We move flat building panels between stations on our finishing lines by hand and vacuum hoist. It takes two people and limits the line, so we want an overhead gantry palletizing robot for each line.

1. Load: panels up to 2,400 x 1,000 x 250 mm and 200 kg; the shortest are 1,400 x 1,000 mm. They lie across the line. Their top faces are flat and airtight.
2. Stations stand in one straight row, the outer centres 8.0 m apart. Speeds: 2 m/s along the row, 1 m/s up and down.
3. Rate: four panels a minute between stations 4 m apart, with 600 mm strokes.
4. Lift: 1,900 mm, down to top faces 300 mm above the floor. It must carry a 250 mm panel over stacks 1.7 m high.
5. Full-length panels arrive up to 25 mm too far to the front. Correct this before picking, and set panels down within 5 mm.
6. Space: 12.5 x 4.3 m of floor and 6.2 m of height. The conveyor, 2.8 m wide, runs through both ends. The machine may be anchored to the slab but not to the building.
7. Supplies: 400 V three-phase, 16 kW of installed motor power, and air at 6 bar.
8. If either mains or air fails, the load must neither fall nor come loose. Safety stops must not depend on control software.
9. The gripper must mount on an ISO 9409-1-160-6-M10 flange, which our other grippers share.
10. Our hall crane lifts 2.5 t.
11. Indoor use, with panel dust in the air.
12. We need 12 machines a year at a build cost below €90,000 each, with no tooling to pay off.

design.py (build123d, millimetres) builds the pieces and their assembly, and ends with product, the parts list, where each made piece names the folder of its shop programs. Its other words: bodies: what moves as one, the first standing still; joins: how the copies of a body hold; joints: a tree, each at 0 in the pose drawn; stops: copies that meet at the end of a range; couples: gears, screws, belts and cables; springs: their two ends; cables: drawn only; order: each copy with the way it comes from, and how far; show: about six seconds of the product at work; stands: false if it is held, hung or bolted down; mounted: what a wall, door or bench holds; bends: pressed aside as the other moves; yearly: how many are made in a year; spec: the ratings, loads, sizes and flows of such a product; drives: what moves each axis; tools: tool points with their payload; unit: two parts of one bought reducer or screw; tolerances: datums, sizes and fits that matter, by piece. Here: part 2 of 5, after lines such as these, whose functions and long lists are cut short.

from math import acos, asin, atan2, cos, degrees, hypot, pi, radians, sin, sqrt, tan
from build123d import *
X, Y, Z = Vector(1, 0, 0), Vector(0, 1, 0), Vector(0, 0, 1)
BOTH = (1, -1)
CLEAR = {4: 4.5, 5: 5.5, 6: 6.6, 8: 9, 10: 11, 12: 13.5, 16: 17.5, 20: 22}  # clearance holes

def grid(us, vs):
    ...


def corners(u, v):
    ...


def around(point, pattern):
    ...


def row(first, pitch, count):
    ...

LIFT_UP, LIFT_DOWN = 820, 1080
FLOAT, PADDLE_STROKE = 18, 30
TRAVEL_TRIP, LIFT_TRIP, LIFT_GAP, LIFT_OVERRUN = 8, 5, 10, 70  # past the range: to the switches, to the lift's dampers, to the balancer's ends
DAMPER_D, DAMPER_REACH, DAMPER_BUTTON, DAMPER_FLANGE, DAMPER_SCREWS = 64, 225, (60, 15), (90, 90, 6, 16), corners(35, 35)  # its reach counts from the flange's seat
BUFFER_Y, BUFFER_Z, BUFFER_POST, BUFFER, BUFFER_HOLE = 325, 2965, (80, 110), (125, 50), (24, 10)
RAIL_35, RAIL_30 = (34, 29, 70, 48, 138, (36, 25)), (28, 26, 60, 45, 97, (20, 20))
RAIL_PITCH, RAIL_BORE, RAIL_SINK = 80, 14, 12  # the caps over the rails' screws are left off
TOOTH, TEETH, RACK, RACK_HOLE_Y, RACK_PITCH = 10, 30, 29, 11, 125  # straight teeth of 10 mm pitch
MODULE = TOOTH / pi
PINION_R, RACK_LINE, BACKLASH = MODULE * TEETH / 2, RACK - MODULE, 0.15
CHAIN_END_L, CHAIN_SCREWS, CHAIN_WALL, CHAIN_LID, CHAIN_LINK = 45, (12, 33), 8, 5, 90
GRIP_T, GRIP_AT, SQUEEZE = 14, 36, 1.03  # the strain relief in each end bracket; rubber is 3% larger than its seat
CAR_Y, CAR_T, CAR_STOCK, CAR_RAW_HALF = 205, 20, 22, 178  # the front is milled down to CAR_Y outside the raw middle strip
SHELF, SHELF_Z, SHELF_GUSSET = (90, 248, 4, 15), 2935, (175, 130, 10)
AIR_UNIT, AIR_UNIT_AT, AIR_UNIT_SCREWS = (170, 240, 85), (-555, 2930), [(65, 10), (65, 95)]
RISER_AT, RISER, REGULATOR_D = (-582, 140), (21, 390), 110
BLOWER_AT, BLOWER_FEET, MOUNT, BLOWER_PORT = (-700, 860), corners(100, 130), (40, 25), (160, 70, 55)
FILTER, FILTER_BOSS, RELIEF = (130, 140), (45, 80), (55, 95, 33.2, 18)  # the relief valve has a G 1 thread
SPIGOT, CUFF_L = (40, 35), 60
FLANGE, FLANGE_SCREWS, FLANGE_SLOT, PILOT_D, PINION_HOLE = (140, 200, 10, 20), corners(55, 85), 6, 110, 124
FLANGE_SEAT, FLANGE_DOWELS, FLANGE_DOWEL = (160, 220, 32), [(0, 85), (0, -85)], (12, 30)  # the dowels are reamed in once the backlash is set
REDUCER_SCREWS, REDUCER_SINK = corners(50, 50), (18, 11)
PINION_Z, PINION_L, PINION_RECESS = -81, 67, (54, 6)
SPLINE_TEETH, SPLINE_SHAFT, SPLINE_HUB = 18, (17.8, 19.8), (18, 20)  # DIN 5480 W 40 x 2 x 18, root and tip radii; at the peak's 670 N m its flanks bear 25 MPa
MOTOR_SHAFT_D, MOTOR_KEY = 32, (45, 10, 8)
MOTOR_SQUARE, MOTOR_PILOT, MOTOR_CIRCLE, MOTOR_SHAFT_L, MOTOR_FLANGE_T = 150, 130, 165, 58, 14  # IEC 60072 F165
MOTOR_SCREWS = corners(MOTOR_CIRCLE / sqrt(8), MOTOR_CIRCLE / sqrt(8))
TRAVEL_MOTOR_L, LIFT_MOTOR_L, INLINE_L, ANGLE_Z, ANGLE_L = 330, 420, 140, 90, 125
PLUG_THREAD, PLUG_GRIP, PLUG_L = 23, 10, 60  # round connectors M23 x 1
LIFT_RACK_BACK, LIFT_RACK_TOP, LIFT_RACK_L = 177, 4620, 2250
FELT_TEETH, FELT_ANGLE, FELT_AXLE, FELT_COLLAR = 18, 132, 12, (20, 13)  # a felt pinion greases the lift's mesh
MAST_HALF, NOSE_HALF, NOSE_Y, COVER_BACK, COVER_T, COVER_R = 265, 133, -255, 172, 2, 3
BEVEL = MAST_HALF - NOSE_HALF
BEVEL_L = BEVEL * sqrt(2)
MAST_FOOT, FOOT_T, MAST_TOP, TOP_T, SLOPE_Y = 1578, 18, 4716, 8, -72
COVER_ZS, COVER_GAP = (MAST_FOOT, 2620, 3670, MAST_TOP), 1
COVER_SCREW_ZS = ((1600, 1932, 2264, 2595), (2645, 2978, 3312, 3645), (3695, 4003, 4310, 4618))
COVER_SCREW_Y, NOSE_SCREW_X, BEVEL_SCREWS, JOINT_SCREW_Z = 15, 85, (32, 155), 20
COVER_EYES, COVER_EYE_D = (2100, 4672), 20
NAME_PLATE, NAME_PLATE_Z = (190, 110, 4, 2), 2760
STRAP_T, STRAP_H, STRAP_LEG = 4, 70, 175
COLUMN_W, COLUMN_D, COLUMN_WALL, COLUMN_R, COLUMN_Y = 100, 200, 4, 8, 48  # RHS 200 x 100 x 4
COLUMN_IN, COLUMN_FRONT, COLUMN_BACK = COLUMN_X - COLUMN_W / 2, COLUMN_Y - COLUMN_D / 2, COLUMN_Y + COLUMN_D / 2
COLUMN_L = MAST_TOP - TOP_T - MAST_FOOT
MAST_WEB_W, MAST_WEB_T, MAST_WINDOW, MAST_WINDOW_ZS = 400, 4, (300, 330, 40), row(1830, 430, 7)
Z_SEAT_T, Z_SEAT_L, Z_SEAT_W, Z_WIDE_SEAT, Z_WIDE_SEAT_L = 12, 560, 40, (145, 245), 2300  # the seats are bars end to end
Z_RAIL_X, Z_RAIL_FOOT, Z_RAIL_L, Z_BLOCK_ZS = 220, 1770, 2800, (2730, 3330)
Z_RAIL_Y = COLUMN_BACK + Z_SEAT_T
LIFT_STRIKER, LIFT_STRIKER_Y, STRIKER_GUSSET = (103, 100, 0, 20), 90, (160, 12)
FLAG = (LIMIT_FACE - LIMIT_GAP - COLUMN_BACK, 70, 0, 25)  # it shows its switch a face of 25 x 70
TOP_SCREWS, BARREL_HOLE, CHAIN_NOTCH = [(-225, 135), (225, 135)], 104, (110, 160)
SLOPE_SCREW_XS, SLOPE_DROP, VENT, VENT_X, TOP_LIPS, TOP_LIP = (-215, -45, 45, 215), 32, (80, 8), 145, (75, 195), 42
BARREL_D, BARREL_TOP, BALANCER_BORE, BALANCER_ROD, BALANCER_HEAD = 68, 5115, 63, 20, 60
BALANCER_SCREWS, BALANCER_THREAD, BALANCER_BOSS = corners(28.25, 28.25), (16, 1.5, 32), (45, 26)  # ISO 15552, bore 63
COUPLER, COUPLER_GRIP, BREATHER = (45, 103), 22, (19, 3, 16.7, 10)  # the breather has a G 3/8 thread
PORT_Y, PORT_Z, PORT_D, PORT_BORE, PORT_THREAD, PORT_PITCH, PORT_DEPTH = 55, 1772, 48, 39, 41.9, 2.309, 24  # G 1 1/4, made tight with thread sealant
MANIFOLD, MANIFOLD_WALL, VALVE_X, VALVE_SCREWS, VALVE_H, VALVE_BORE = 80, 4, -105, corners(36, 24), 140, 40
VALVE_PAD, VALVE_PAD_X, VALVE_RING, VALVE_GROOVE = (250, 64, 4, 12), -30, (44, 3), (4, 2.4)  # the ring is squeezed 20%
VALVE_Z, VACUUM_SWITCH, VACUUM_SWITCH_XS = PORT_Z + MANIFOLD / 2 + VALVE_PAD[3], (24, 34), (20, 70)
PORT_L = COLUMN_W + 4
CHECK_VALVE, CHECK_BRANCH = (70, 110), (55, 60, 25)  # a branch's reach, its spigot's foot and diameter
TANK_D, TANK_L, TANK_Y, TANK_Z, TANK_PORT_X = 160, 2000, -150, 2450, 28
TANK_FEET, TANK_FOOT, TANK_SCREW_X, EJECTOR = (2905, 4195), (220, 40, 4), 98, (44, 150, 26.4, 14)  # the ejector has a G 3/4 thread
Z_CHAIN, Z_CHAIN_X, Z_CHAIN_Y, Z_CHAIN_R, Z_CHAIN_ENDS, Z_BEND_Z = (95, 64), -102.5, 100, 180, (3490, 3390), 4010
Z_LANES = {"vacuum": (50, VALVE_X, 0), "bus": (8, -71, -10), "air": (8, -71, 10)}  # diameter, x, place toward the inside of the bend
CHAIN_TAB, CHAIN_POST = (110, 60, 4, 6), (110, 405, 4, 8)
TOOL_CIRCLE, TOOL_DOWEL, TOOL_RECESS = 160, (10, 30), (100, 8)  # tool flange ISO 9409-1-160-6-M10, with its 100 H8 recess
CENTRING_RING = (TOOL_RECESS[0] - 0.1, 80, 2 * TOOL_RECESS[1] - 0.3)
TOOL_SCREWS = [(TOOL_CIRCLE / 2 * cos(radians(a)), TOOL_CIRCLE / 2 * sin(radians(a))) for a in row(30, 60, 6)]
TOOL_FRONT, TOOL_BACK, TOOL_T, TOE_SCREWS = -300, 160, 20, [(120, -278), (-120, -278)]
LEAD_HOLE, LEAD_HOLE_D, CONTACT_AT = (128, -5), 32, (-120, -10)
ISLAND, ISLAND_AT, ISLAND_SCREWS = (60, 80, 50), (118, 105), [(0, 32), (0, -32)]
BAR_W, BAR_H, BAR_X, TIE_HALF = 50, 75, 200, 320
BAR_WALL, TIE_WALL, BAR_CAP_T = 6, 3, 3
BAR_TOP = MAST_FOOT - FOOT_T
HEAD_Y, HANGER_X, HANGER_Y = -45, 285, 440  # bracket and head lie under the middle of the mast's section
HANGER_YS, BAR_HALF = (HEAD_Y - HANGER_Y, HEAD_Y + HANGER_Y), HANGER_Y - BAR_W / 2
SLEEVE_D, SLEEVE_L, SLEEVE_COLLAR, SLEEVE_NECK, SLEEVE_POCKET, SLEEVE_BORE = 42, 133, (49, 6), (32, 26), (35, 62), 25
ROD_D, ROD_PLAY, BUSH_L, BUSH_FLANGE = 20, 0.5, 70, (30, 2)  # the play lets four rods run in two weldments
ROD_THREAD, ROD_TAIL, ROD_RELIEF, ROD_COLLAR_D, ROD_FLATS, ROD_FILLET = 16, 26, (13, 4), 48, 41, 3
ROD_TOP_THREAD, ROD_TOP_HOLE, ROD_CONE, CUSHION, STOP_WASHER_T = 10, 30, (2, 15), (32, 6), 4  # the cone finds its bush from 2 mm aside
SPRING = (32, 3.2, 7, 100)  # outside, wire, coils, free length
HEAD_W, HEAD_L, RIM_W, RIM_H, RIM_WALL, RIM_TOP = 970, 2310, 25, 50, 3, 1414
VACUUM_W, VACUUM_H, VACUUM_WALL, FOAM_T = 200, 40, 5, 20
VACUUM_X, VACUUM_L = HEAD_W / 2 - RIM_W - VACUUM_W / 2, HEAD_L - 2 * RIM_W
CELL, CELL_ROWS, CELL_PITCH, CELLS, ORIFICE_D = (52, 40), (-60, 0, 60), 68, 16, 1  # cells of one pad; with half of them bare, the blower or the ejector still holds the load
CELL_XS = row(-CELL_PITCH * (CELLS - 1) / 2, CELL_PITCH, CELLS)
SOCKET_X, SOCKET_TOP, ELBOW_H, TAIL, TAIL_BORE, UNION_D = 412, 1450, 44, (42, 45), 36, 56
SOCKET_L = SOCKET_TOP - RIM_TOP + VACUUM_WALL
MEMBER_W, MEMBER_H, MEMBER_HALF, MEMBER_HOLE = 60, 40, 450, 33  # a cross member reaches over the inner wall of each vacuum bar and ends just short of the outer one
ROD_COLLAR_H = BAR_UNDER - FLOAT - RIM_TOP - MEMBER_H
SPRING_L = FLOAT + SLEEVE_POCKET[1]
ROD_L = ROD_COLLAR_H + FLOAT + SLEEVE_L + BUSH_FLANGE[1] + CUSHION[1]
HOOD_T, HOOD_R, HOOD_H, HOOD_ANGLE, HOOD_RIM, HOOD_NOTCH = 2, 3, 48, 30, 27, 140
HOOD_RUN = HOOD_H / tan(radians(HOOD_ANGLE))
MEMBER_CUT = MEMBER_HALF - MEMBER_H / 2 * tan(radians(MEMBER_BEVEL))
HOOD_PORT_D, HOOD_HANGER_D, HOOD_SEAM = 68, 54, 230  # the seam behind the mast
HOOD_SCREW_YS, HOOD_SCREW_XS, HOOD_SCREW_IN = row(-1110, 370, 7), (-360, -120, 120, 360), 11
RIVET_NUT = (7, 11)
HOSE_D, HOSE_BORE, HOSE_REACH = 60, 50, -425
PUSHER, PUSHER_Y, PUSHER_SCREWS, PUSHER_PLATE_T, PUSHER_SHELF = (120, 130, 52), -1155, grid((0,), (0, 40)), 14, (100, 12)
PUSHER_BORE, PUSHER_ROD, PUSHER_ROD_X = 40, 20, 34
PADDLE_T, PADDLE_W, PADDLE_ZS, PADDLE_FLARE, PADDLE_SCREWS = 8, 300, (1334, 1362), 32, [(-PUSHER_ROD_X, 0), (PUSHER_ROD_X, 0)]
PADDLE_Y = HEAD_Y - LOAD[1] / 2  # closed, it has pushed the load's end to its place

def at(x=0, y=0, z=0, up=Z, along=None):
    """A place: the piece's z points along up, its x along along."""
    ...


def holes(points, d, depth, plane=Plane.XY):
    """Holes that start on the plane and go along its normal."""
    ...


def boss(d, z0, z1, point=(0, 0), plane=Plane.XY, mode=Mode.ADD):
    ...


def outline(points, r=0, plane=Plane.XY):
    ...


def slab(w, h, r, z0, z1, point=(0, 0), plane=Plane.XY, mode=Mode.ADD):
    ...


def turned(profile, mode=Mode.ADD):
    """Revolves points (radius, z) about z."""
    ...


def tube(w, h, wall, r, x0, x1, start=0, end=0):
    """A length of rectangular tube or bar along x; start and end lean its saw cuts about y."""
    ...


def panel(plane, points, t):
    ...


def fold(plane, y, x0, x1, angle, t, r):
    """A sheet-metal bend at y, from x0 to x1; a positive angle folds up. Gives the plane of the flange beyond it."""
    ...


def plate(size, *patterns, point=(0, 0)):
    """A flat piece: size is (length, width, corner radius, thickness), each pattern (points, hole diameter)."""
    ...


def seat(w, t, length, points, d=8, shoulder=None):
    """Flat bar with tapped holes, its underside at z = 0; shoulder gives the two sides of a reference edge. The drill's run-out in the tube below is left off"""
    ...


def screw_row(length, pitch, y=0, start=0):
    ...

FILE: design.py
def make_reducer_flange():  # its slots set the backlash
    with BuildPart() as part:
        with BuildSketch():
            RectangleRounded(*FLANGE[:3])
            Circle(PILOT_D / 2, mode=Mode.SUBTRACT)
            with Locations(*FLANGE_SCREWS):
                SlotCenterToCenter(FLANGE_SLOT, CLEAR[10], mode=Mode.SUBTRACT)
        extrude(amount=FLANGE[3])
        chamfer(part.edges().filter_by(GeomType.CIRCLE).filter_by(lambda e: e.radius > PILOT_D / 2 - 1).sort_by(Axis.Z)[-1], 1)
        holes(REDUCER_SCREWS, CLEAR[10], FLANGE[3])
        holes(REDUCER_SCREWS, *REDUCER_SINK)
        holes(FLANGE_DOWELS, FLANGE_DOWEL[0], FLANGE[3])
    return part.part


# ======================================================================= mast
def make_mast_column():
    with BuildPart() as part:
        add(tube(COLUMN_D, COLUMN_W, COLUMN_WALL, COLUMN_R, 0, COLUMN_L))
        wall = Plane.XY.offset(-COLUMN_W / 2)
        holes(grid([z - MAST_FOOT for zs in COVER_SCREW_ZS for z in zs], [COLUMN_Y + s * COVER_SCREW_Y for s in BOTH]), 4, COLUMN_W, wall)
        holes([(PORT_Z - MAST_FOOT, COLUMN_Y - PORT_Y)], PORT_D, COLUMN_W, wall)
    return part.part


def make_mast_web():
    with BuildPart() as part:
        with BuildSketch():
            with Locations((0, COLUMN_L / 2)):
                Rectangle(MAST_WEB_W, COLUMN_L)
            with Locations(*grid((0,), [z - MAST_FOOT for z in MAST_WINDOW_ZS])):
                RectangleRounded(*MAST_WINDOW, mode=Mode.SUBTRACT)
        extrude(amount=MAST_WEB_T)
        holes(grid((TANK_SCREW_X, -TANK_SCREW_X), [z - MAST_FOOT for z in TANK_FEET]), 6, MAST_WEB_T)
    return part.part


def make_mast_foot(allowance=0):
    """Its underside and its recess are milled after welding; the blank has an allowance there."""
    side, t, under = [(MAST_HALF, TOOL_BACK), (MAST_HALF, NOSE_Y + BEVEL), (NOSE_HALF + 12, TOOL_FRONT)], FOOT_T + allowance, Plane.XY.offset(-allowance)
    with BuildPart() as part:
        extrude(outline(side + [(-u, v) for u, v in side[::-1]], 8, under), amount=t)
        holes(TOOL_SCREWS + [(TOOL_CIRCLE / 2, 0)], 10, t, under)
        holes(TOE_SCREWS, CLEAR[10], t, under)
        holes([(0, 0)], BALANCER_THREAD[0], t, under)
        holes([CONTACT_AT], 12, t, under)
        holes([LEAD_HOLE], LEAD_HOLE_D, t, under)
        holes(around(ISLAND_AT, ISLAND_SCREWS), 5, t, under)
        if not allowance:
            holes([(0, 0)], *TOOL_RECESS)
    return part.part


def make_mast_top():  # its lips carry the cap's slope
    t, half, (inner, outer) = TOP_T, MAST_HALF - COVER_T - 0.5, TOP_LIPS
    back = (COVER_T + 2 * t) * tan(radians(22.5))
    with BuildPart() as part:
        panel(Plane.XY, [(-half, SLOPE_Y + back), (half, SLOPE_Y + back), (half, Z_RAIL_Y), (-half, Z_RAIL_Y)], t)
        holes(TOP_SCREWS, 6, t)
        holes([(0, 0)], BARREL_HOLE, t)
        slab(*CHAIN_NOTCH, 10, 0, t, (Z_CHAIN_X, COVER_BACK), mode=Mode.SUBTRACT)
        for x0, x1 in ((-half, -outer), (-inner, inner), (outer, half)):
            face = fold(Plane(Rot(Z=180)), -SLOPE_Y - back, x0, x1, -45, t, t)
            panel(face, [(x0, 0), (x1, 0), (x1, TOP_LIP), (x0, TOP_LIP)], t)
            holes([(x, SLOPE_DROP - back) for x in SLOPE_SCREW_XS if x0 < x < x1], 6, t, face)
    return part.part


WIDE_SEAT_X, WIDE_SEAT_Z = sum(Z_WIDE_SEAT) / 2, Z_RAIL_FOOT + Z_SEAT_L
LIFT_SHOULDER = (LIFT_RACK_BACK - WIDE_SEAT_X, Z_RAIL_X - RAIL_30[0] / 2 - WIDE_SEAT_X)


def make_lift_seat():  # all the mast's seats are milled in one clamping, after welding and stress relief
    return seat(Z_SEAT_W, Z_SEAT_T, Z_SEAT_L, screw_row(Z_SEAT_L, RAIL_PITCH))


def make_lift_rack_seat():  # the rack and the master rail bear on the two sides of its shoulder
    rack = screw_row(LIFT_RACK_L, RACK_PITCH, LIFT_RACK_BACK - RACK_HOLE_Y - WIDE_SEAT_X, LIFT_RACK_TOP - LIFT_RACK_L - WIDE_SEAT_Z)
    return seat(Z_WIDE_SEAT[1] - Z_WIDE_SEAT[0], Z_SEAT_T, Z_WIDE_SEAT_L, screw_row(Z_RAIL_L - Z_SEAT_L, RAIL_PITCH, Z_RAIL_X - WIDE_SEAT_X) + rack, shoulder=LIFT_SHOULDER)


def make_lift_striker():
    return plate(LIFT_STRIKER)


def make_striker_gusset():
    height, t = STRIKER_GUSSET
    with BuildPart() as part:
        extrude(outline([(0, 0), (LIFT_STRIKER[0], 0), (LIFT_STRIKER[0], 15), (15, height), (0, height)]), amount=t)
    return part.part


def make_limit_flag():
    return plate(FLAG)


Z_CHAIN_SCREWS = grid((Z_CHAIN[0] / 2 - 15, 15 - Z_CHAIN[0] / 2), (CHAIN_END_L / 2,))


def make_chain_tab():
    return plate(CHAIN_TAB, (Z_CHAIN_SCREWS, CLEAR[5]), point=(CHAIN_TAB[0] / 2 - COLUMN_IN - Z_CHAIN_X, CHAIN_END_L / 2))


def make_manifold():
    with BuildPart() as part:
        add(tube(MANIFOLD, MANIFOLD, MANIFOLD_WALL, 2 * MANIFOLD_WALL, -COLUMN_IN, COLUMN_IN))
        top = Plane((VALVE_X, 0, MANIFOLD / 2 - MANIFOLD_WALL))
        holes([(0, 0)], VALVE_BORE, MANIFOLD_WALL, top)
        holes(grid([x - VALVE_X for x in VACUUM_SWITCH_XS], (0,)), 6, MANIFOLD_WALL, top)
    return part.part


def make_valve_pad():  # welded all round, so that the manifold's wall shuts its screw holes
    return plate(VALVE_PAD, ([(VALVE_X, 0)], VALVE_BORE), (around((VALVE_X, 0), VALVE_SCREWS), 6), (grid(VACUUM_SWITCH_XS, (0,)), 10), point=(VALVE_PAD_X, 0))


def port(length):
    """A pipe with a G 1 1/4 thread in its end at z = 0."""
    r, major, bore = PORT_D / 2, PORT_THREAD / 2, PORT_BORE / 2
    depth = min(PORT_DEPTH, length)
    inside = [(major, -length)] if length - depth < 8 else [(major, -depth), (bore, -depth), (bore, -length)]
    with BuildPart() as part:
        turned([(r - 0.5, 0), (major, 0), *inside, (r - 0.5, -length), (r, 0.5 - length), (r, -0.5)])
    return part.part


def make_port_pipe():
    return port(PORT_L)


def make_port_socket():
    return port(SOCKET_L)


def cover(k):
    """Mast cover k, counted from below: x runs up the mast, the nose's outer face lies on z = 0."""
    t, z0, z1 = COVER_T, COVER_ZS[k] + COVER_GAP / 2, COVER_ZS[k + 1] - COVER_GAP / 2
    back = (COVER_R + t) * tan(radians(22.5))
    nose, bevel, side = NOSE_HALF - back, BEVEL_L - 2 * back, COVER_BACK - NOSE_Y - BEVEL - back
    slope = lambda y: min(z1, MAST_TOP - 2 + y - SLOPE_Y) - COVER_ZS[k]
    low, front, knee = z0 - COVER_ZS[k], slope(NOSE_Y), slope(NOSE_Y + BEVEL - back)
    joints = [z - COVER_ZS[k] for j in COVER_ZS[1:3] for z in (j - JOINT_SCREW_Z, j + JOINT_SCREW_Z) if z0 < z < z1]
    side_y = lambda y: y - NOSE_Y - BEVEL - back
    crest = [(slope(0), side_y(SLOPE_Y + 3))] if k == 2 else []
    with BuildPart() as part:
        panel(Plane.XY, [(low, -nose), (front, -nose), (front, nose), (low, nose)], t)
        holes(grid(joints, (NOSE_SCREW_X, -NOSE_SCREW_X)), CLEAR[4], t)
        for s, base in zip(BOTH, (Plane.XY, Plane(Rot(Z=180)))):
            hand = lambda points: [(s * u, v) for u, v in points]
            face = fold(base, nose, s * low, s * front, 45, t, COVER_R)
            panel(face, hand([(low, 0), (front, 0), (knee, bevel), (low, bevel)]), t)
            holes(hand(grid(joints, [v - back for v in BEVEL_SCREWS])), CLEAR[4], t, face)
            face = fold(face, bevel, s * low, s * knee, 45, t, COVER_R)
            panel(face, hand([(low, 0), (knee, 0), *crest, (slope(0), side), (low, side)]), t)
            holes(hand(grid([z - COVER_ZS[k] for z in COVER_SCREW_ZS[k]], (side_y(COVER_SCREW_Y), side_y(-COVER_SCREW_Y)))), CLEAR[4], t, face)
            for z, y, d in [(PORT_Z, PORT_Y, PORT_THREAD + 2.1), *((z, 0, COVER_EYE_D) for z in COVER_EYES)]:
                if z0 < z < z1:
                    holes(hand([(z - COVER_ZS[k], side_y(y))]), d, t, face)
    return part.part


def make_lower_cover():
    return cover(0)


def make_middle_cover():
    return cover(1)


def make_upper_cover():
    return cover(2)


def make_name_plate():
    return plate(NAME_PLATE)


def make_cover_strap():
    t, half = STRAP_T, STRAP_H / 2
    back = (COVER_T + 2 * t) * tan(radians(22.5))
    with BuildPart() as part:
        slab(STRAP_H, 2 * (NOSE_HALF - back), 0, 0, t)
        holes(corners(JOINT_SCREW_Z, NOSE_SCREW_X), 4, t)
        for base in (Plane.XY, Plane(Rot(Z=180))):
            face = fold(base, NOSE_HALF - back, -half, half, 45, t, t)
            panel(face, [(-half, 0), (half, 0), (half, STRAP_LEG - back), (-half, STRAP_LEG - back)], t)
            holes(grid((JOINT_SCREW_Z, -JOINT_SCREW_Z), [v - back for v in BEVEL_SCREWS]), 4, t, face)
    return part.part


def make_mast_cap():
    t, back = COVER_T, (COVER_R + COVER_T) * tan(radians(22.5))
    shoulder, tip = (SLOPE_Y - NOSE_Y - BEVEL) * sqrt(2) - back, (SLOPE_Y - NOSE_Y) * sqrt(2) - back
    with BuildPart() as part:
        panel(Plane.XY, [(-MAST_HALF, SLOPE_Y + back), (MAST_HALF, SLOPE_Y + back), (MAST_HALF, COVER_BACK), (-MAST_HALF, COVER_BACK)], t)
        holes(TOP_SCREWS, CLEAR[6], t)
        holes([(0, 0)], BARREL_HOLE, t)
        slab(*CHAIN_NOTCH, 10, 0, t, (Z_CHAIN_X, COVER_BACK), mode=Mode.SUBTRACT)
        face = fold(Plane(Rot(Z=180)), -SLOPE_Y - back, -MAST_HALF, MAST_HALF, -45, t, COVER_R)
        panel(face, [(-MAST_HALF, 0), (MAST_HALF, 0), (MAST_HALF, shoulder), (NOSE_HALF, tip), (-NOSE_HALF, tip), (-MAST_HALF, shoulder)], t)
        holes(grid(SLOPE_SCREW_XS, (SLOPE_DROP - back,)), CLEAR[6], t, face)
        with BuildSketch(face):
            with Locations(*grid((VENT_X, -VENT_X), (SLOPE_DROP - back,))):
                SlotOverall(*VENT)
        extrude(amount=t, mode=Mode.SUBTRACT)
    return part.part


# ======================================================================= bracket and hangers
def make_bracket_bar():
    with BuildPart() as part:
        add(tube(BAR_W, BAR_H, BAR_WALL, 0, -BAR_HALF, BAR_HALF))
    return part.part


def make_bracket_tie():
    with BuildPart() as part:
        add(tube(BAR_W, BAR_H, TIE_WALL, 0, -TIE_HALF, TIE_HALF))
        holes([(HANGER_X, 0), (-HANGER_X, 0)], SLEEVE_D, BAR_H, Plane.XY.offset(-BAR_H / 2))
    return part.part


def make_bar_cap():
    return plate((BAR_W - 2, BAR_H - 2, 2, BAR_CAP_T))


def make_tool_plate(milled=True):
    with BuildPart() as part:
        add(plate((2 * BAR_X - BAR_W, TOOL_BACK - TOOL_FRONT, 0, TOOL_T), (TOOL_SCREWS, CLEAR[10]), (TOE_SCREWS + [(TOOL_CIRCLE / 2, 0)], 10),
                  ([(0, 0), LEAD_HOLE, CONTACT_AT], LEAD_HOLE_D), point=(0, (TOOL_BACK + TOOL_FRONT) / 2)))
        if milled:
            holes([(0, 0)], *TOOL_RECESS, Plane.XY.offset(TOOL_T - TOOL_RECESS[1]))
    return part.part


def make_centring_ring():
    r, bore, h = CENTRING_RING[0] / 2, CENTRING_RING[1] / 2, CENTRING_RING[2]
    with BuildPart() as part:
        turned([(bore, 0), (r - 1, 0), (r, 1), (r, h - 1), (r - 1, h), (bore, h)])
    return part.part


def make_hanger_sleeve():
    r, collar, pocket, bore, neck = SLEEVE_D / 2, SLEEVE_COLLAR[0] / 2, SLEEVE_POCKET[0] / 2, SLEEVE_BORE / 2, SLEEVE_NECK[0] / 2
    with BuildPart() as part:
        turned([(pocket + 0.5, 0), (r - 0.5, 0), (r, 0.5), (r, BAR_H), (collar, BAR_H), (collar, BAR_H + SLEEVE_COLLAR[1]), (neck, SLEEVE_L - SLEEVE_NECK[1]), (neck, SLEEVE_L),
                (bore + 0.5, SLEEVE_L), (bore, SLEEVE_L - 0.5), (bore, SLEEVE_POCKET[1]), (pocket, SLEEVE_POCKET[1]), (pocket, 0.5)])
    return part.part


def make_hanger_rod():
    """z = 0 is the collar's underside. Drawn down to 80 N m by its flats, with thread lock, the collar takes the bending and spares the thread."""
    r, m, collar, relief = (ROD_D - ROD_PLAY) / 2, ROD_THREAD / 2, ROD_COLLAR_D / 2, ROD_RELIEF[0] / 2
    cone = ROD_CONE[0] / tan(radians(ROD_CONE[1]))
    with BuildPart() as part:
        turned([(0, -ROD_TAIL), (m - 1.5, -ROD_TAIL), (m, 1.5 - ROD_TAIL), (m, -ROD_RELIEF[1]), (relief, -ROD_RELIEF[1]), (relief, 0), (collar, 0), (collar, ROD_COLLAR_H),
                (r, ROD_COLLAR_H), (r, ROD_L - cone), (r - ROD_CONE[0], ROD_L), (0, ROD_L)])
        fillet(part.edges().filter_by(GeomType.CIRCLE).filter_by_position(Axis.Z, ROD_COLLAR_H, ROD_COLLAR_H).sort_by(SortBy.RADIUS)[0], ROD_FILLET)
        for s in BOTH:
            slab(ROD_COLLAR_D, 10, 0, 0, ROD_COLLAR_H, (0, s * (ROD_FLATS / 2 + 5)), mode=Mode.SUBTRACT)
        holes([(0, 0)], ROD_TOP_THREAD, ROD_TOP_HOLE, Plane.XY.offset(ROD_L - ROD_TOP_HOLE))
    return part.part


def make_hanger_spring():
    with BuildPart() as part:
        boss(SPRING[0], 0, SPRING_L)
        holes([(0, 0)], SPRING[0] - 2 * SPRING[1], SPRING_L)
    return part.part


# ======================================================================= vacuum head
def rim_rail(half, screws, y):
    with BuildPart() as part:
        add(tube(RIM_W, RIM_H, RIM_WALL, 0, -half, half))
        holes(grid(screws, (y,)), RIVET_NUT[0], RIM_WALL, Plane.XY.offset(RIM_H / 2 - RIM_WALL))
    return part.part


def make_side_rail():
    return rim_rail(VACUUM_L / 2, HOOD_SCREW_YS, RIM_W / 2 - HOOD_SCREW_IN)


def make_end_rail():
    return rim_rail(HEAD_W / 2, HOOD_SCREW_XS, RIM_W / 2 - HOOD_SCREW_IN)


def make_vacuum_bar():  # +y is outward
    with BuildPart() as part:
        add(tube(VACUUM_W, VACUUM_H, VACUUM_WALL, 0, -VACUUM_L / 2, VACUUM_L / 2))
        holes(grid([s * VACUUM_L / 4 + u for s in BOTH for u in CELL_XS], CELL_ROWS), ORIFICE_D, VACUUM_WALL, Plane.XY.offset(-VACUUM_H / 2))
        top = Plane.XY.offset(VACUUM_H / 2 - VACUUM_WALL)
        holes([(0, SOCKET_X - VACUUM_X)], PORT_D, VACUUM_WALL, top)
    return part.part


def make_foam_pad():
    with BuildPart() as part:
        with BuildSketch():
            RectangleRounded(VACUUM_L / 2 - 2, VACUUM_W - 4, 5)
            with Locations(*grid(CELL_XS, CELL_ROWS)):
                SlotOverall(*CELL, mode=Mode.SUBTRACT)
        extrude(amount=FOAM_T)
    return part.part


def make_cross_member():  # its blind threads are spotted through the bracket's sleeves after welding
    with BuildPart() as part:
        top = 2 * MEMBER_CUT - MEMBER_HALF
        extrude(outline([(-MEMBER_HALF, 0), (MEMBER_HALF, 0), (top, MEMBER_H), (-top, MEMBER_H)], plane=Plane.XZ), amount=MEMBER_W / 2, both=True)
        holes([(HANGER_X, 0), (-HANGER_X, 0)], ROD_THREAD, MEMBER_HOLE, Plane.XY.offset(MEMBER_H - MEMBER_HOLE))
    return part.part


def make_pusher_shelf():
    depth, t = PUSHER_SHELF
    return plate((2 * VACUUM_X - VACUUM_W, depth, 0, t), (PUSHER_SCREWS, 8), point=(0, HEAD_Y + depth / 2 - VACUUM_L / 2 - PUSHER_Y))


def hood(f):
    """The front or rear part of a hipped cover; z = 0 is the underside of its top."""
    t, a = HOOD_T, radians(HOOD_ANGLE)
    inner, outer = HOOD_R * tan(a / 2), (HOOD_R + t) * tan(a / 2)
    half = {0: HEAD_L / 2 - HOOD_RIM - HOOD_RUN - inner, 90: HEAD_W / 2 - HOOD_RIM - HOOD_RUN - inner}
    slope, rim = HOOD_H / sin(a) - inner - outer, HOOD_RIM - outer
    with BuildPart() as part:
        slab(2 * half[90], 2 * half[0], 0, 0, t)
        holes(corners(HANGER_X, HANGER_Y), HOOD_HANGER_D, t)
        holes(around((0, -HEAD_Y), [LEAD_HOLE]), LEAD_HOLE_D, t)
        slab(HOOD_NOTCH, 20, 0, 0, t, (0, -half[0]), mode=Mode.SUBTRACT)
        for turn in (0, 90, 180, 270):
            top = half[90 - turn % 180] - 2 * t
            foot = top + HOOD_RUN
            for s in BOTH if turn == 180 else (0,):  # the front side is notched for the paddle's cylinder
                ends = lambda w: (s * HOOD_NOTCH / 2, s * w) if s else (-w, w)
                face = fold(Plane(Rot(Z=turn)), half[turn % 180], *ends(top), -HOOD_ANGLE, t, HOOD_R)
                panel(face, [(ends(top)[0], 0), (ends(top)[1], 0), (ends(foot)[1], slope), (ends(foot)[0], slope)], t)
                if turn % 180:
                    holes([(0, (SOCKET_X - half[90] - inner) / cos(a) - inner)], HOOD_PORT_D, t, face)
                face = fold(face, slope, *ends(foot), HOOD_ANGLE, t, HOOD_R)
                panel(face, [(ends(foot)[0], 0), (ends(foot)[1], 0), (ends(foot + rim)[1], rim), (ends(foot + rim)[0], rim)], t)
                holes([(u, rim - HOOD_SCREW_IN) for u in (HOOD_SCREW_YS if turn % 180 else HOOD_SCREW_XS) if u * s >= 0], CLEAR[5], t, face)
        split(bisect_by=Plane((0, HOOD_SEAM + f * COVER_GAP / 2, 0), z_dir=Y * f))
    return part.part


def make_front_hood():
    return hood(-1)


def make_rear_hood():
    return hood(1)


def make_paddle():
    """Its origin lies between its two screws; y points down."""
    low, high = [RIM_TOP + PUSHER[2] / 2 - z for z in PADDLE_ZS]
    half, arm, t = PADDLE_W / 2, PUSHER[0] / 2, PADDLE_T
    side = [(arm, -PUSHER[2] / 2), (arm, 15), (arm + 45, high), (half, high), (half, low)]
    with BuildPart() as part:
        panel(Plane.XY, side + [(-u, v) for u, v in side[::-1]], t)
        extrude(outline([(-20, 32), (20, 32), (55, high), (-55, high)], 4), amount=t, mode=Mode.SUBTRACT)
        holes(PADDLE_SCREWS, CLEAR[8], t)
        flare = fold(Plane.XY, low, -half, half, -30, t, t)
        panel(flare, [(-half, 0), (half, 0), (half, PADDLE_FLARE), (-half, PADDLE_FLARE)], t)
    return part.part


# ======================================================================= bought: fasteners
HEX = {8: (13, 5.3), 10: (16, 6.4), 12: (18, 7.5), 16: (24, 10), 20: (30, 12.5)}  # across flats, head


def hexagon(across, z0, z1, mode=Mode.ADD):
    with BuildSketch(Plane.XY.offset(z0)) as sketch:
        RegularPolygon(across / 2, 6, major_radius=False)
    extrude(sketch.sketch, amount=z1 - z0, mode=mode)

def make_fastener(name):
    """A standard screw, nut, washer, stud, dowel or O-ring, from its designation."""
    standard, size = name.split()
    d, length = [*map(float, size.lstrip("M").split("x")), 0][:2]
    with BuildPart() as part:
        if standard == "ISO4762":
            boss(d, -length, 0)
            boss({4: 7, 5: 8.5, 6: 10, 8: 13, 10: 16, 12: 18, 16: 24}[d], 0, d)
            hexagon({4: 3, 5: 4, 6: 5, 8: 6, 10: 8, 12: 10, 16: 14}[d], 0.45 * d, d, Mode.SUBTRACT)
        elif standard == "ISO7380":
            r, h = {4: 3.8, 5: 4.75, 6: 5.25, 8: 7}[d], 0.55 * d
            turned([(0, -length), (d / 2, -length), (d / 2, 0), (r, 0), (r, 0.25 * h), (0.5 * r, h), (0, h)])
            hexagon({4: 2.5, 5: 3, 6: 4, 8: 5}[d], 0.3 * h, h, Mode.SUBTRACT)
        elif standard == "ISO4017":
            boss(d, -length, 0)
            hexagon(HEX[d][0], 0, HEX[d][1])
        elif standard in ("ISO4032", "ISO4035"):
            hexagon(HEX[d][0], 0, d / 2 if standard == "ISO4035" else {8: 6.8, 12: 10.8, 20: 18}[d])
            holes([(0, 0)], d, 2 * d)
        elif standard == "ISO7089":
            bore, outside, t = {10: (10.5, 20, 2), 20: (21, 37, 3)}[d]
            turned([(bore / 2, 0), (outside / 2, 0), (outside / 2, t), (bore / 2, t)])
        elif standard == "ORING":
            Torus((d + length) / 2, length / 2)
        elif standard == "ISO2338":
            boss(d, 0, length)
            chamfer(part.edges().filter_by(GeomType.CIRCLE), d / 10)
        else:
            boss(d, -length, 0)
    return part.part


# ======================================================================= bought: guides and gearing
def rail_section(size, play=0.0):
    w, h = size[0] / 2 + play, size[1] + play
    side = [(w, 0), (w, 7 + play), (w - 4, 11 + play), (w - 4, h - 12 - 2 * play), (w, h - 8 - 2 * play), (w, h - 2), (w - 2, h)]
    return outline(side + [(-u, v) for u, v in side[::-1]], plane=Plane.YZ)


def make_rail(size, length):
    with BuildPart() as part:
        extrude(rail_section(size), amount=length)
        holes(screw_row(length, RAIL_PITCH), CLEAR[8], size[1])
        holes(screw_row(length, RAIL_PITCH), RAIL_BORE, RAIL_SINK, Plane.XY.offset(size[1] - RAIL_SINK))
    return part.part


def make_block(size):
    _, _, w, h, length, pattern = size
    with BuildPart() as part:
        slab(length - 32, w, 0, 6, h)
        slab(length, w - 3, 0, 6, h - 2)  # end caps with wipers
        extrude(rail_section(size, 0.04), amount=length, both=True, mode=Mode.SUBTRACT)
        holes(corners(*pattern), 8, 13, Plane.XY.offset(h - 13))
    return part.part


def make_rack(length):
    flank, root = tan(radians(20)), RACK_LINE - 1.25 * MODULE
    tip_half, root_half = TOOTH / 4 - BACKLASH / 2 - MODULE * flank, TOOTH / 4 - BACKLASH / 2 + 1.25 * MODULE * flank
    teeth = [p for x in row(TOOTH / 2, TOOTH, length // TOOTH) for p in ((x - root_half, root), (x - tip_half, RACK), (x + tip_half, RACK), (x + root_half, root))]
    with BuildPart() as part:
        extrude(outline([(length, root), (length, 0), (0, 0), (0, root), *teeth]), amount=RACK)
        holes(screw_row(length, RACK_PITCH, RACK_HOLE_Y), CLEAR[8], RACK)
        holes(screw_row(length, RACK_PITCH, RACK_HOLE_Y), RAIL_BORE, RAIL_SINK, Plane.XY.offset(RACK - RAIL_SINK))
    return part.part


def gear(teeth):
    pitch_r = MODULE * teeth / 2
    base, involute = pitch_r * cos(radians(20)), lambda a: tan(a) - a
    half = lambda r: (TOOTH / 4 - BACKLASH / 2) / pitch_r + involute(radians(20)) - involute(acos(min(1, base / r)))
    radii = [pitch_r - 1.25 * MODULE, base, pitch_r - 0.45 * MODULE, pitch_r, pitch_r + MODULE / 2, pitch_r + MODULE]
    tooth = [(r, -half(r)) for r in radii] + [(r, half(r)) for r in radii[::-1]]
    with BuildSketch() as sketch:
        with BuildLine():
            for k in range(teeth):
                p = [(r * cos(a + 2 * pi * j / teeth), r * sin(a + 2 * pi * j / teeth)) for j in (k, k + 1) for r, a in tooth]
                Line(p[0], p[1]), ThreePointArc(p[1], p[3], p[5]), Line(p[5], p[6]), ThreePointArc(p[6], p[8], p[10]), Polyline(*p[10:13])
        make_face()
    return sketch.sketch


def spline(radii, z):
    """The spline's section at z. Its involute flanks are drawn straight"""
    half = lambda r: 2.1 - (r - SPLINE_HUB[0]) / 2
    tooth = [Vector(r, -half(r)) for r in radii] + [Vector(r, half(r)) for r in radii[::-1]]
    return outline([tuple(p.rotate(Axis.Z, 360 * k / SPLINE_TEETH))[:2] for k in range(SPLINE_TEETH) for p in tooth], plane=Plane.XY.offset(z))


def make_pinion():
    with BuildPart() as part:
        extrude(gear(TEETH), amount=RACK)
        boss(64, RACK, PINION_L)
        extrude(spline(SPLINE_HUB, 0), amount=PINION_L, mode=Mode.SUBTRACT)
        holes([(0, 0)], *PINION_RECESS)
    return part.part


def make_felt_pinion():
    with BuildPart() as part:
        extrude(gear(FELT_TEETH), amount=RACK - 0.4)
        holes([(0, 0)], FELT_AXLE + 0.1, RACK)
    return part.part


def make_felt_axle():
    """The grease enters at its collar, and leaves by cross holes under the felt."""
    d, h = FELT_COLLAR
    with BuildPart() as part:
        turned([(0, -12), (4, -12), (4, 0), (d / 2, 0), (d / 2, h), (FELT_AXLE / 2, h), (FELT_AXLE / 2, h + RACK), (d / 2, h + RACK), (d / 2, h + RACK + 5), (0, h + RACK + 5)])
        hexagon(6, h + RACK, h + RACK + 5, Mode.SUBTRACT)
    return part.part


def make_damper(stroke, tail):
    """A hydraulic damper with its rod out; z = 0 is the seat of its flange."""
    d, h = DAMPER_BUTTON
    with BuildPart() as part:
        add(plate(DAMPER_FLANGE, (DAMPER_SCREWS, CLEAR[10])))
        boss(DAMPER_D, -tail, DAMPER_REACH - h - stroke)
        boss(20, 0, DAMPER_REACH - h)
        boss(d, DAMPER_REACH - h, DAMPER_REACH)
        chamfer(part.edges().sort_by(Axis.Z)[-1], 3)
    return part.part


def make_travel_buffer():
    d, floor = BUFFER_HOLE
    with BuildPart() as part:
        boss(BUFFER[0], 0, BUFFER[1])
        fillet(part.edges().sort_by(Axis.Z)[-1], 18)
        holes([(0, 0)], CLEAR[12], floor)
        holes([(0, 0)], d, BUFFER[1], Plane.XY.offset(floor))
    return part.part


SHAFT_END = PINION_Z + PINION_RECESS[1] + 0.5


def make_key(size):
    with BuildPart() as part:
        with BuildSketch():
            SlotOverall(*size[:2])
        extrude(amount=size[2])
    return part.part


def make_ring(bore, d, t):
    with BuildPart() as part:
        turned([(bore / 2, 0), (d / 2, 0), (d / 2, t), (bore / 2, t)])
    return part.part


def make_output_shaft(top):
    with BuildPart() as part:
        shoulder = PINION_Z + PINION_L
        turned([(0, shoulder), (25, shoulder), (25, 20), (45, 20), (45, top), (0, top)])
        extrude(spline(SPLINE_SHAFT, SHAFT_END + 2), amount=shoulder - SHAFT_END - 2)
        boss(2 * SPLINE_SHAFT[0], SHAFT_END, SHAFT_END + 2)  # a pilot that finds the bore before the teeth meet
        holes([(0, 0)], 10, 24, Plane.XY.offset(SHAFT_END))
    return part.part


INLINE_MOTOR, ANGLE_MOTOR = at(0, 0, INLINE_L), at(-ANGLE_L, 0, ANGLE_Z, up=-X, along=Y)
HUB_L, HUB_D, CARRIER_TOPS = 79.9, 50, (60, 120)  # the carrier's top in the straight and in the right-angle reducer
MOTOR_KEY_PLANE = Plane((MOTOR_SHAFT_D / 2 - 5, 0, -MOTOR_SHAFT_L / 2 - 3), x_dir=Z, z_dir=X)


def make_reducer(motor, top):
    """A reducer's case; motor is the place of the motor's flange, top the height of the planet carrier."""
    seat = Plane(motor)
    with BuildPart() as part:
        turned([(0, -12), (PILOT_D / 2 - 1, -12), (PILOT_D / 2 - 0.01, -11), (PILOT_D / 2 - 0.01, 0), (0, 0)])
        slab(130, 130, 12, 0, 20)
        boss(120, 20, top + 10)
        if motor is ANGLE_MOTOR:
            slab(130, 130, 12, ANGLE_Z - 60, ANGLE_Z + 60)
            boss(95, ANGLE_Z + 60, ANGLE_Z + 68)
        boss(116, -HUB_L + 5, -25, plane=seat)
        slab(MOTOR_SQUARE, MOTOR_SQUARE, 12, -25, 0, plane=seat)
        boss(50.06, -12, 20, mode=Mode.SUBTRACT)
        boss(90.06, 19.95, top + 0.05, mode=Mode.SUBTRACT)
        boss(HUB_D + 0.06, -HUB_L - 8, 0, plane=seat, mode=Mode.SUBTRACT)
        boss(MOTOR_PILOT, -5, 0, plane=seat, mode=Mode.SUBTRACT)
        holes(MOTOR_SCREWS, 10, 20, seat.offset(-20))
        holes(REDUCER_SCREWS, 10, 19)
    return part.part


def make_input_hub():
    """The keyed hub of the sun pinion; z = 0 is the motor's flange."""
    with BuildPart() as part:
        boss(HUB_D, -HUB_L, -8)
        holes([(0, 0)], MOTOR_SHAFT_D, MOTOR_SHAFT_L, Plane.XY.offset(-MOTOR_SHAFT_L))
        slab(MOTOR_SHAFT_D / 2 + 3.3, MOTOR_KEY[1], 0, -MOTOR_SHAFT_L, 0, (MOTOR_SHAFT_D / 4 + 1.65, 0), mode=Mode.SUBTRACT)  # DIN 6885 keyway
    return part.part


def motor_plugs(length):
    """Where the power and the encoder plug seat on their sockets."""
    return [(s * 22, -MOTOR_SQUARE / 2 - 20, length - 30) for s in BOTH]


def make_plug():
    r = PLUG_THREAD / 2
    with BuildPart() as part:
        turned([(r, 0), (r + 2.5, 0), (r + 2.5, 22), (r + 1, 24), (r + 1, PLUG_L - 3), (r - 1, PLUG_L), (0, PLUG_L), (0, PLUG_GRIP + 2), (r, PLUG_GRIP + 2)])
    return part.part


def make_motor(length):
    with BuildPart() as part:
        boss(MOTOR_PILOT - 0.02, -3.5, 0)
        slab(MOTOR_SQUARE, MOTOR_SQUARE, 12, 0, MOTOR_FLANGE_T)
        with BuildSketch(Plane.XY.offset(MOTOR_FLANGE_T)) as body:
            Rectangle(MOTOR_SQUARE - 4, MOTOR_SQUARE - 4)
            chamfer(body.vertices(), 48)
        extrude(amount=length - 45 - MOTOR_FLANGE_T)  # stator and brake
        boss(120, length - 45, length)  # encoder cover
        for x, y, z in motor_plugs(length):
            slab(30, 26, 4, z - 60, z - 30, (x, y + 11))
            boss(28, z - 55, z, (x, y))
            boss(PLUG_THREAD, z, z + PLUG_GRIP, (x, y))
        boss(MOTOR_SHAFT_D + 0.06, -4, length - 20, mode=Mode.SUBTRACT)
        boss(81, 39.95, length - 109.95, mode=Mode.SUBTRACT)
        holes(MOTOR_SCREWS, CLEAR[10], MOTOR_FLANGE_T)
    return part.part


def make_rotor(length):
    with BuildPart() as part:
        boss(MOTOR_SHAFT_D, -MOTOR_SHAFT_L, length - 22)
        boss(80, 40, length - 110)
        add(MOTOR_KEY_PLANE.location * make_key(MOTOR_KEY), mode=Mode.SUBTRACT)
    return part.part


# ======================================================================= bought: air and vacuum
def stud_part(d, h, stud, stud_l, edge=0, tap=0):
    """A round unit that stands on z = 0 and screws in by its stud."""
    with BuildPart() as part:
        boss(d, 0, h)
        if edge:
            fillet(part.edges().sort_by(Axis.Z)[-1], edge)
        boss(stud, -stud_l, 0)
        if tap:
            holes([(0, 0)], tap, 12, Plane.XY.offset(h - 12))
    return part.part


def box_part(size, screws, d, seat=10):
    """A boxed unit on z = 0, with sunk fixing holes."""
    with BuildPart() as part:
        slab(size[0], size[1], 4, 0, size[2])
        chamfer(part.edges().group_by(Axis.Z)[-1], 1.5)
        holes(screws, CLEAR[d], size[2])
        holes(screws, 2 * d, size[2], Plane.XY.offset(seat))
    return part.part


BARREL_FOOT, COUPLER_Z = SHELF_Z + SHELF[3], BAR_TOP + TOOL_RECESS[1]
BARREL_L, ROD_END = BARREL_TOP - BARREL_FOOT, COUPLER_Z + COUPLER[1] - COUPLER_GRIP


def make_balancer_barrel():
    with BuildPart() as part:
        slab(75, 75, 10, 0, BALANCER_HEAD)
        boss(BARREL_D, BALANCER_HEAD, BARREL_L)
        chamfer(part.edges().sort_by(Axis.Z)[-1], 2)
        boss(BALANCER_BOSS[0], -BALANCER_BOSS[1], 0)
        boss(BALANCER_ROD + 0.06, -BALANCER_BOSS[1], BALANCER_HEAD, mode=Mode.SUBTRACT)
        holes([(0, 0)], BALANCER_BORE, BARREL_L - BALANCER_HEAD - 25, Plane.XY.offset(BALANCER_HEAD))
        holes(BALANCER_SCREWS, 8, 18)
        holes([(0, 0)], BREATHER[2], 25, Plane.XY.offset(BARREL_L - 25))  # the room above the piston breathes here
    return part.part


def make_balancer_rod():
    """z = 0 is its threaded end."""
    piston, (d, _, thread) = BARREL_FOOT + BALANCER_HEAD + LIFT_DOWN + LIFT_OVERRUN - ROD_END, BALANCER_THREAD
    with BuildPart() as part:
        turned([(0, 0), (d / 2, 0), (d / 2, thread), (BALANCER_ROD / 2, thread), (BALANCER_ROD / 2, piston), (BALANCER_BORE / 2 - 0.03, piston), (BALANCER_BORE / 2 - 0.03, piston + 40), (0, piston + 40)])
    return part.part


def make_rod_coupler():
    """Takes up the offset between the rod and the mast's rails; z = 0 is the end of its stud."""
    (d, length), (m, _, thread) = COUPLER, BALANCER_THREAD
    with BuildPart() as part:
        boss(m, 0, thread)
        boss(d, thread, length - 35)
        hexagon(27, length - 35, length)
        holes([(0, 0)], m, thread, Plane.XY.offset(length - thread))
    return part.part


def make_air_unit():
    with BuildPart() as part:
        add(box_part(AIR_UNIT, AIR_UNIT_SCREWS, 6))
        for v in (-70, 55):
            slab(70, 85, 6, AIR_UNIT[2], AIR_UNIT[2] + 12, (-40, v))
        boss(40, AIR_UNIT[2], AIR_UNIT[2] + 18, (25, -35))
        holes([(RISER_AT[0] - AIR_UNIT_AT[0], CAR_Y - RISER_AT[1])], RISER[0], 16, Plane.XZ.offset(-AIR_UNIT[1] / 2))
    return part.part


def make_riser():
    with BuildPart() as part:
        boss(RISER[0], -14, RISER[1] + 14)
        holes([(0, 0)], 15, RISER[1] + 28, Plane.XY.offset(-14))
    return part.part


def make_regulator():
    with BuildPart() as part:
        boss(REGULATOR_D, -25, 25, (0, REGULATOR_D / 2 + 5), Plane.XZ)
        fillet(part.edges().filter_by(GeomType.CIRCLE), 8)
        boss(34, 0, 20)
        holes([(0, 0)], RISER[0], 16)
    return part.part


def make_blower():
    """Side-channel blower with its motor along x, on two silencers; z = 0 is the underside of its foot."""
    x, y, z = BLOWER_PORT
    with BuildPart() as part:
        boss(370, -260, -140, (0, 210), Plane.YZ)
        fillet(part.edges().filter_by(GeomType.CIRCLE), 40)
        boss(210, -145, 140, (0, 210), Plane.YZ)
        for s in BOTH:
            boss(90, -200, x, (s * y, z), Plane.YZ)
        slab(260, 300, 10, 0, 8)
        slab(240, 160, 0, 8, 120)
        slab(110, 110, 8, 305, 365)
        holes([(-y, z)], PORT_THREAD, 60, Plane.YZ.offset(x - 60))
        holes([(y, z)], PORT_THREAD, 60, Plane.YZ.offset(x - 60))
        holes(BLOWER_FEET, CLEAR[8], 8)
    return part.part


def make_filter():
    d, h = FILTER
    with BuildPart() as part:
        turned([(18, -18), (PORT_THREAD / 2, -18), (PORT_THREAD / 2, 0), (30, 0), (d / 2, 20), (d / 2, h - 15), (25, h), (SPIGOT[0] / 2, h), (SPIGOT[0] / 2, h + SPIGOT[1]), (18, h + SPIGOT[1])])
        boss(FILTER_BOSS[0], -FILTER_BOSS[1], -30, (0, h / 2), Plane.XZ)
        holes([(0, h / 2)], RELIEF[2], FILTER_BOSS[1], Plane.XZ.offset(-FILTER_BOSS[1]))
    return part.part


def make_vacuum_valve():
    with BuildPart() as part:
        slab(90, 62, 5, 0, 10)
        slab(54, 62, 6, 10, VALVE_H)
        boss(44, 25, 90, (0, 95), Plane.XZ)  # pilot solenoid
        holes([(0, 0)], VALVE_RING[0] + 2 * VALVE_GROOVE[0], VALVE_GROOVE[1])
        boss(VALVE_RING[0], 0, VALVE_GROOVE[1])
        holes([(0, 0)], 36, VALVE_H)
        holes([(0, 0)], PORT_THREAD, PORT_DEPTH, Plane.XY.offset(VALVE_H - PORT_DEPTH))
        holes(VALVE_SCREWS, CLEAR[6], 10)
    return part.part


def make_check_valve():
    """Its disc lets air pass only toward the blower; the branch below the disc leads to the reservoir."""
    (d, h), (reach, foot, spigot) = CHECK_VALVE, CHECK_BRANCH
    with BuildPart() as part:
        turned([(0, -18), (PORT_THREAD / 2, -18), (PORT_THREAD / 2, 0), (25, 0), (d / 2, 15), (d / 2, h - 10), (25, h), (SPIGOT[0] / 2, h), (SPIGOT[0] / 2, h + SPIGOT[1]), (0, h + SPIGOT[1])])
        slab(28, reach + 14, 6, foot - 28, foot, (0, -(reach + 14) / 2))
        boss(spigot, foot, foot + 25, (0, -reach))
        boss(36, -18, h + SPIGOT[1], mode=Mode.SUBTRACT)
        boss(spigot - 4, 0, reach, (0, foot - 14), Plane.XZ, Mode.SUBTRACT)
        boss(spigot - 4, foot - 20, foot + 25, (0, -reach), mode=Mode.SUBTRACT)
    return part.part


def make_reservoir():
    """z = 0 is its lower end; its two feet lie toward +y."""
    w, h, t = TANK_FOOT
    back = COLUMN_FRONT - MAST_WEB_T - TANK_Y
    with BuildPart() as part:
        boss(TANK_D, 0, TANK_L)
        fillet(part.edges().filter_by(GeomType.CIRCLE), 25)
        for z in TANK_FEET:
            slab(w, h, 4, -back, t - back, (0, z - TANK_Z), Plane.XZ)
            slab(60, h, 0, -back, 10 - TANK_D / 2, (0, z - TANK_Z), Plane.XZ)
            holes(grid((TANK_SCREW_X, -TANK_SCREW_X), (z - TANK_Z,)), CLEAR[6], t, Plane.XZ.offset(-back))
        boss(CHECK_BRANCH[2], -25, 0, (-TANK_PORT_X, 0))
        boss(TANK_D - 6, 20, TANK_L - 20, mode=Mode.SUBTRACT)
        boss(CHECK_BRANCH[2] - 4, -25, 20, (-TANK_PORT_X, 0), mode=Mode.SUBTRACT)
        holes([(TANK_PORT_X, 0)], EJECTOR[2], 20)
    return part.part


def make_cuff():
    """The soft end of the suction hose, on its spigot."""
    with BuildPart() as part:
        turned([(SPIGOT[0] / 2, 0), (HOSE_D / 2, 0), (HOSE_D / 2, CUFF_L), (Z_LANES["vacuum"][0] / 2, CUFF_L), (Z_LANES["vacuum"][0] / 2, SPIGOT[1]), (SPIGOT[0] / 2, SPIGOT[1])])
    return part.part


def make_elbow():
    bend = TAIL[0] - 14
    with BuildPart() as part:
        with BuildSketch(Plane.XY.offset(ELBOW_H - bend)) as ring:
            Circle(HOSE_BORE / 2 - 1)
            Circle(TAIL_BORE / 2, mode=Mode.SUBTRACT)
        revolve(ring.sketch, Axis((bend, 0, ELBOW_H - bend), Y), 90)
        turned([(TAIL_BORE / 2, -18), (PORT_THREAD / 2, -18), (PORT_THREAD / 2, 0), (HOSE_BORE / 2, 0), (HOSE_BORE / 2, ELBOW_H - bend), (TAIL_BORE / 2, ELBOW_H - bend)])
        boss(UNION_D, bend, TAIL[0], (0, ELBOW_H), Plane.YZ)  # the union's nut
        holes([(0, ELBOW_H)], TAIL_BORE, TAIL[0] - bend, Plane.YZ.offset(bend))
    return part.part


def make_hose_tail():
    with BuildPart() as part:
        turned([(TAIL_BORE / 2, 0), (HOSE_BORE / 2, 0), (HOSE_BORE / 2, TAIL[1] - 3), (HOSE_BORE / 2 - 1, TAIL[1]), (TAIL_BORE / 2, TAIL[1])])
    return part.part


HOSE_ENDS = Vector(MAST_HALF + ELBOW_H, PORT_Y - TAIL[0], PORT_Z), Vector(SOCKET_X, HEAD_Y - TAIL[0], SOCKET_TOP + ELBOW_H)
HOSE_SPAN = hypot(HOSE_ENDS[1].X - HOSE_ENDS[0].X, HOSE_ENDS[1].Z - HOSE_ENDS[0].Z)


def make_hose():
    """A loop in the xy plane, from the mast's elbow at x = 0 to the head's."""
    with BuildPart() as part:
        with BuildLine() as way:
            Line((0, HOSE_ENDS[0].Y), (0, HOSE_REACH))
            ThreePointArc((0, HOSE_REACH), (HOSE_SPAN / 2, HOSE_REACH - HOSE_SPAN / 2), (HOSE_SPAN, HOSE_REACH))
            Line((HOSE_SPAN, HOSE_REACH), (HOSE_SPAN, HOSE_ENDS[1].Y))
        with BuildSketch(Plane.XZ.offset(-HOSE_ENDS[0].Y)):
            Circle(HOSE_D / 2)
            Circle(HOSE_BORE / 2, mode=Mode.SUBTRACT)
        sweep(path=way.wire())
    return part.part


def make_rivet_nut():
    d, length = RIVET_NUT
    with BuildPart() as part:
        turned([(2.5, 0), (d / 2, 0), (d / 2, length - 1), (d / 2 - 0.5, length), (2.5, length)])
    return part.part


def make_grommet(d, t):
    r = d / 2
    with BuildPart() as part:
        turned([(r - 2, -1.5), (r + 1.5, -1.5), (r + 1.5, 0), (r, 0), (r, t), (r + 1.5, t), (r + 1.5, t + 1.5), (r - 2, t + 1.5)])
    return part.part


def make_cable_bush(d, length):
    r = SQUEEZE * d / 2
    with BuildPart() as part:
        turned([(r - 4, -length), (r - 2, -length), (r, 4 - length), (r, 0), (r + 3, 0), (r + 3, 3), (r - 2, 3), (r - 4, 1)])
    return part.part


def make_hose_clip():
    with BuildPart() as part:
        boss(HOSE_D + 2, -6, 6)
        slab(10, 22, 2, -7, 7, (HOSE_D / 2 + 4, 0))
        holes([(0, 0)], HOSE_D, 14, Plane.XY.offset(-7))
    return part.part


def make_hanger_bush():
    with BuildPart() as part:
        turned([(ROD_D / 2 + 0.03, 1 - BUSH_L), (ROD_D / 2 + 1, -BUSH_L), (SLEEVE_BORE / 2 - 0.5, -BUSH_L), (SLEEVE_BORE / 2 + 0.02, 1 - BUSH_L), (SLEEVE_BORE / 2 + 0.02, 0), (BUSH_FLANGE[0] / 2, 0),
                (BUSH_FLANGE[0] / 2, BUSH_FLANGE[1]), (ROD_D / 2 + 0.03, BUSH_FLANGE[1])])
    return part.part


PUSHER_RODS = grid((-PUSHER_ROD_X, PUSHER_ROD_X), (PUSHER[2] / 2,))
PUSHER_FACE = PUSHER_Y - PADDLE_Y - PUSHER_PLATE_T


def make_pusher_body():
    w, length, h = PUSHER
    with BuildPart() as part:
        slab(w, length, 2, 0, h, (0, length / 2 - PUSHER_FACE))
        holes(PUSHER_RODS, PUSHER_ROD + 0.06, length - 10, Plane.XZ.offset(PUSHER_FACE - length + 10))
        holes(PUSHER_SCREWS, CLEAR[8], h)
        holes(PUSHER_SCREWS, 15, h, Plane.XY.offset(14))
        holes(PUSHER_RODS, PUSHER_BORE + 0.06, PADDLE_STROKE + 10, Plane.XZ.offset(PUSHER_FACE - length + 10))
    return part.part


def make_pusher_slide():
    w, length, h = PUSHER
    with BuildPart() as part:
        slab(w, PUSHER_PLATE_T, 2, 1, h - 1, (0, -PUSHER_FACE - PUSHER_PLATE_T / 2))
        for rod in PUSHER_RODS:
            boss(PUSHER_ROD, PUSHER_FACE - length + 10, PUSHER_FACE, rod, Plane.XZ)
            boss(PUSHER_BORE, PUSHER_FACE - length + 10, PUSHER_FACE - length + 20, rod, Plane.XZ)
        holes([(u, h / 2) for u, _ in PADDLE_SCREWS], 8, 16, Plane.XZ.offset(PUSHER_FACE + PUSHER_PLATE_T - 16))
    return part.part
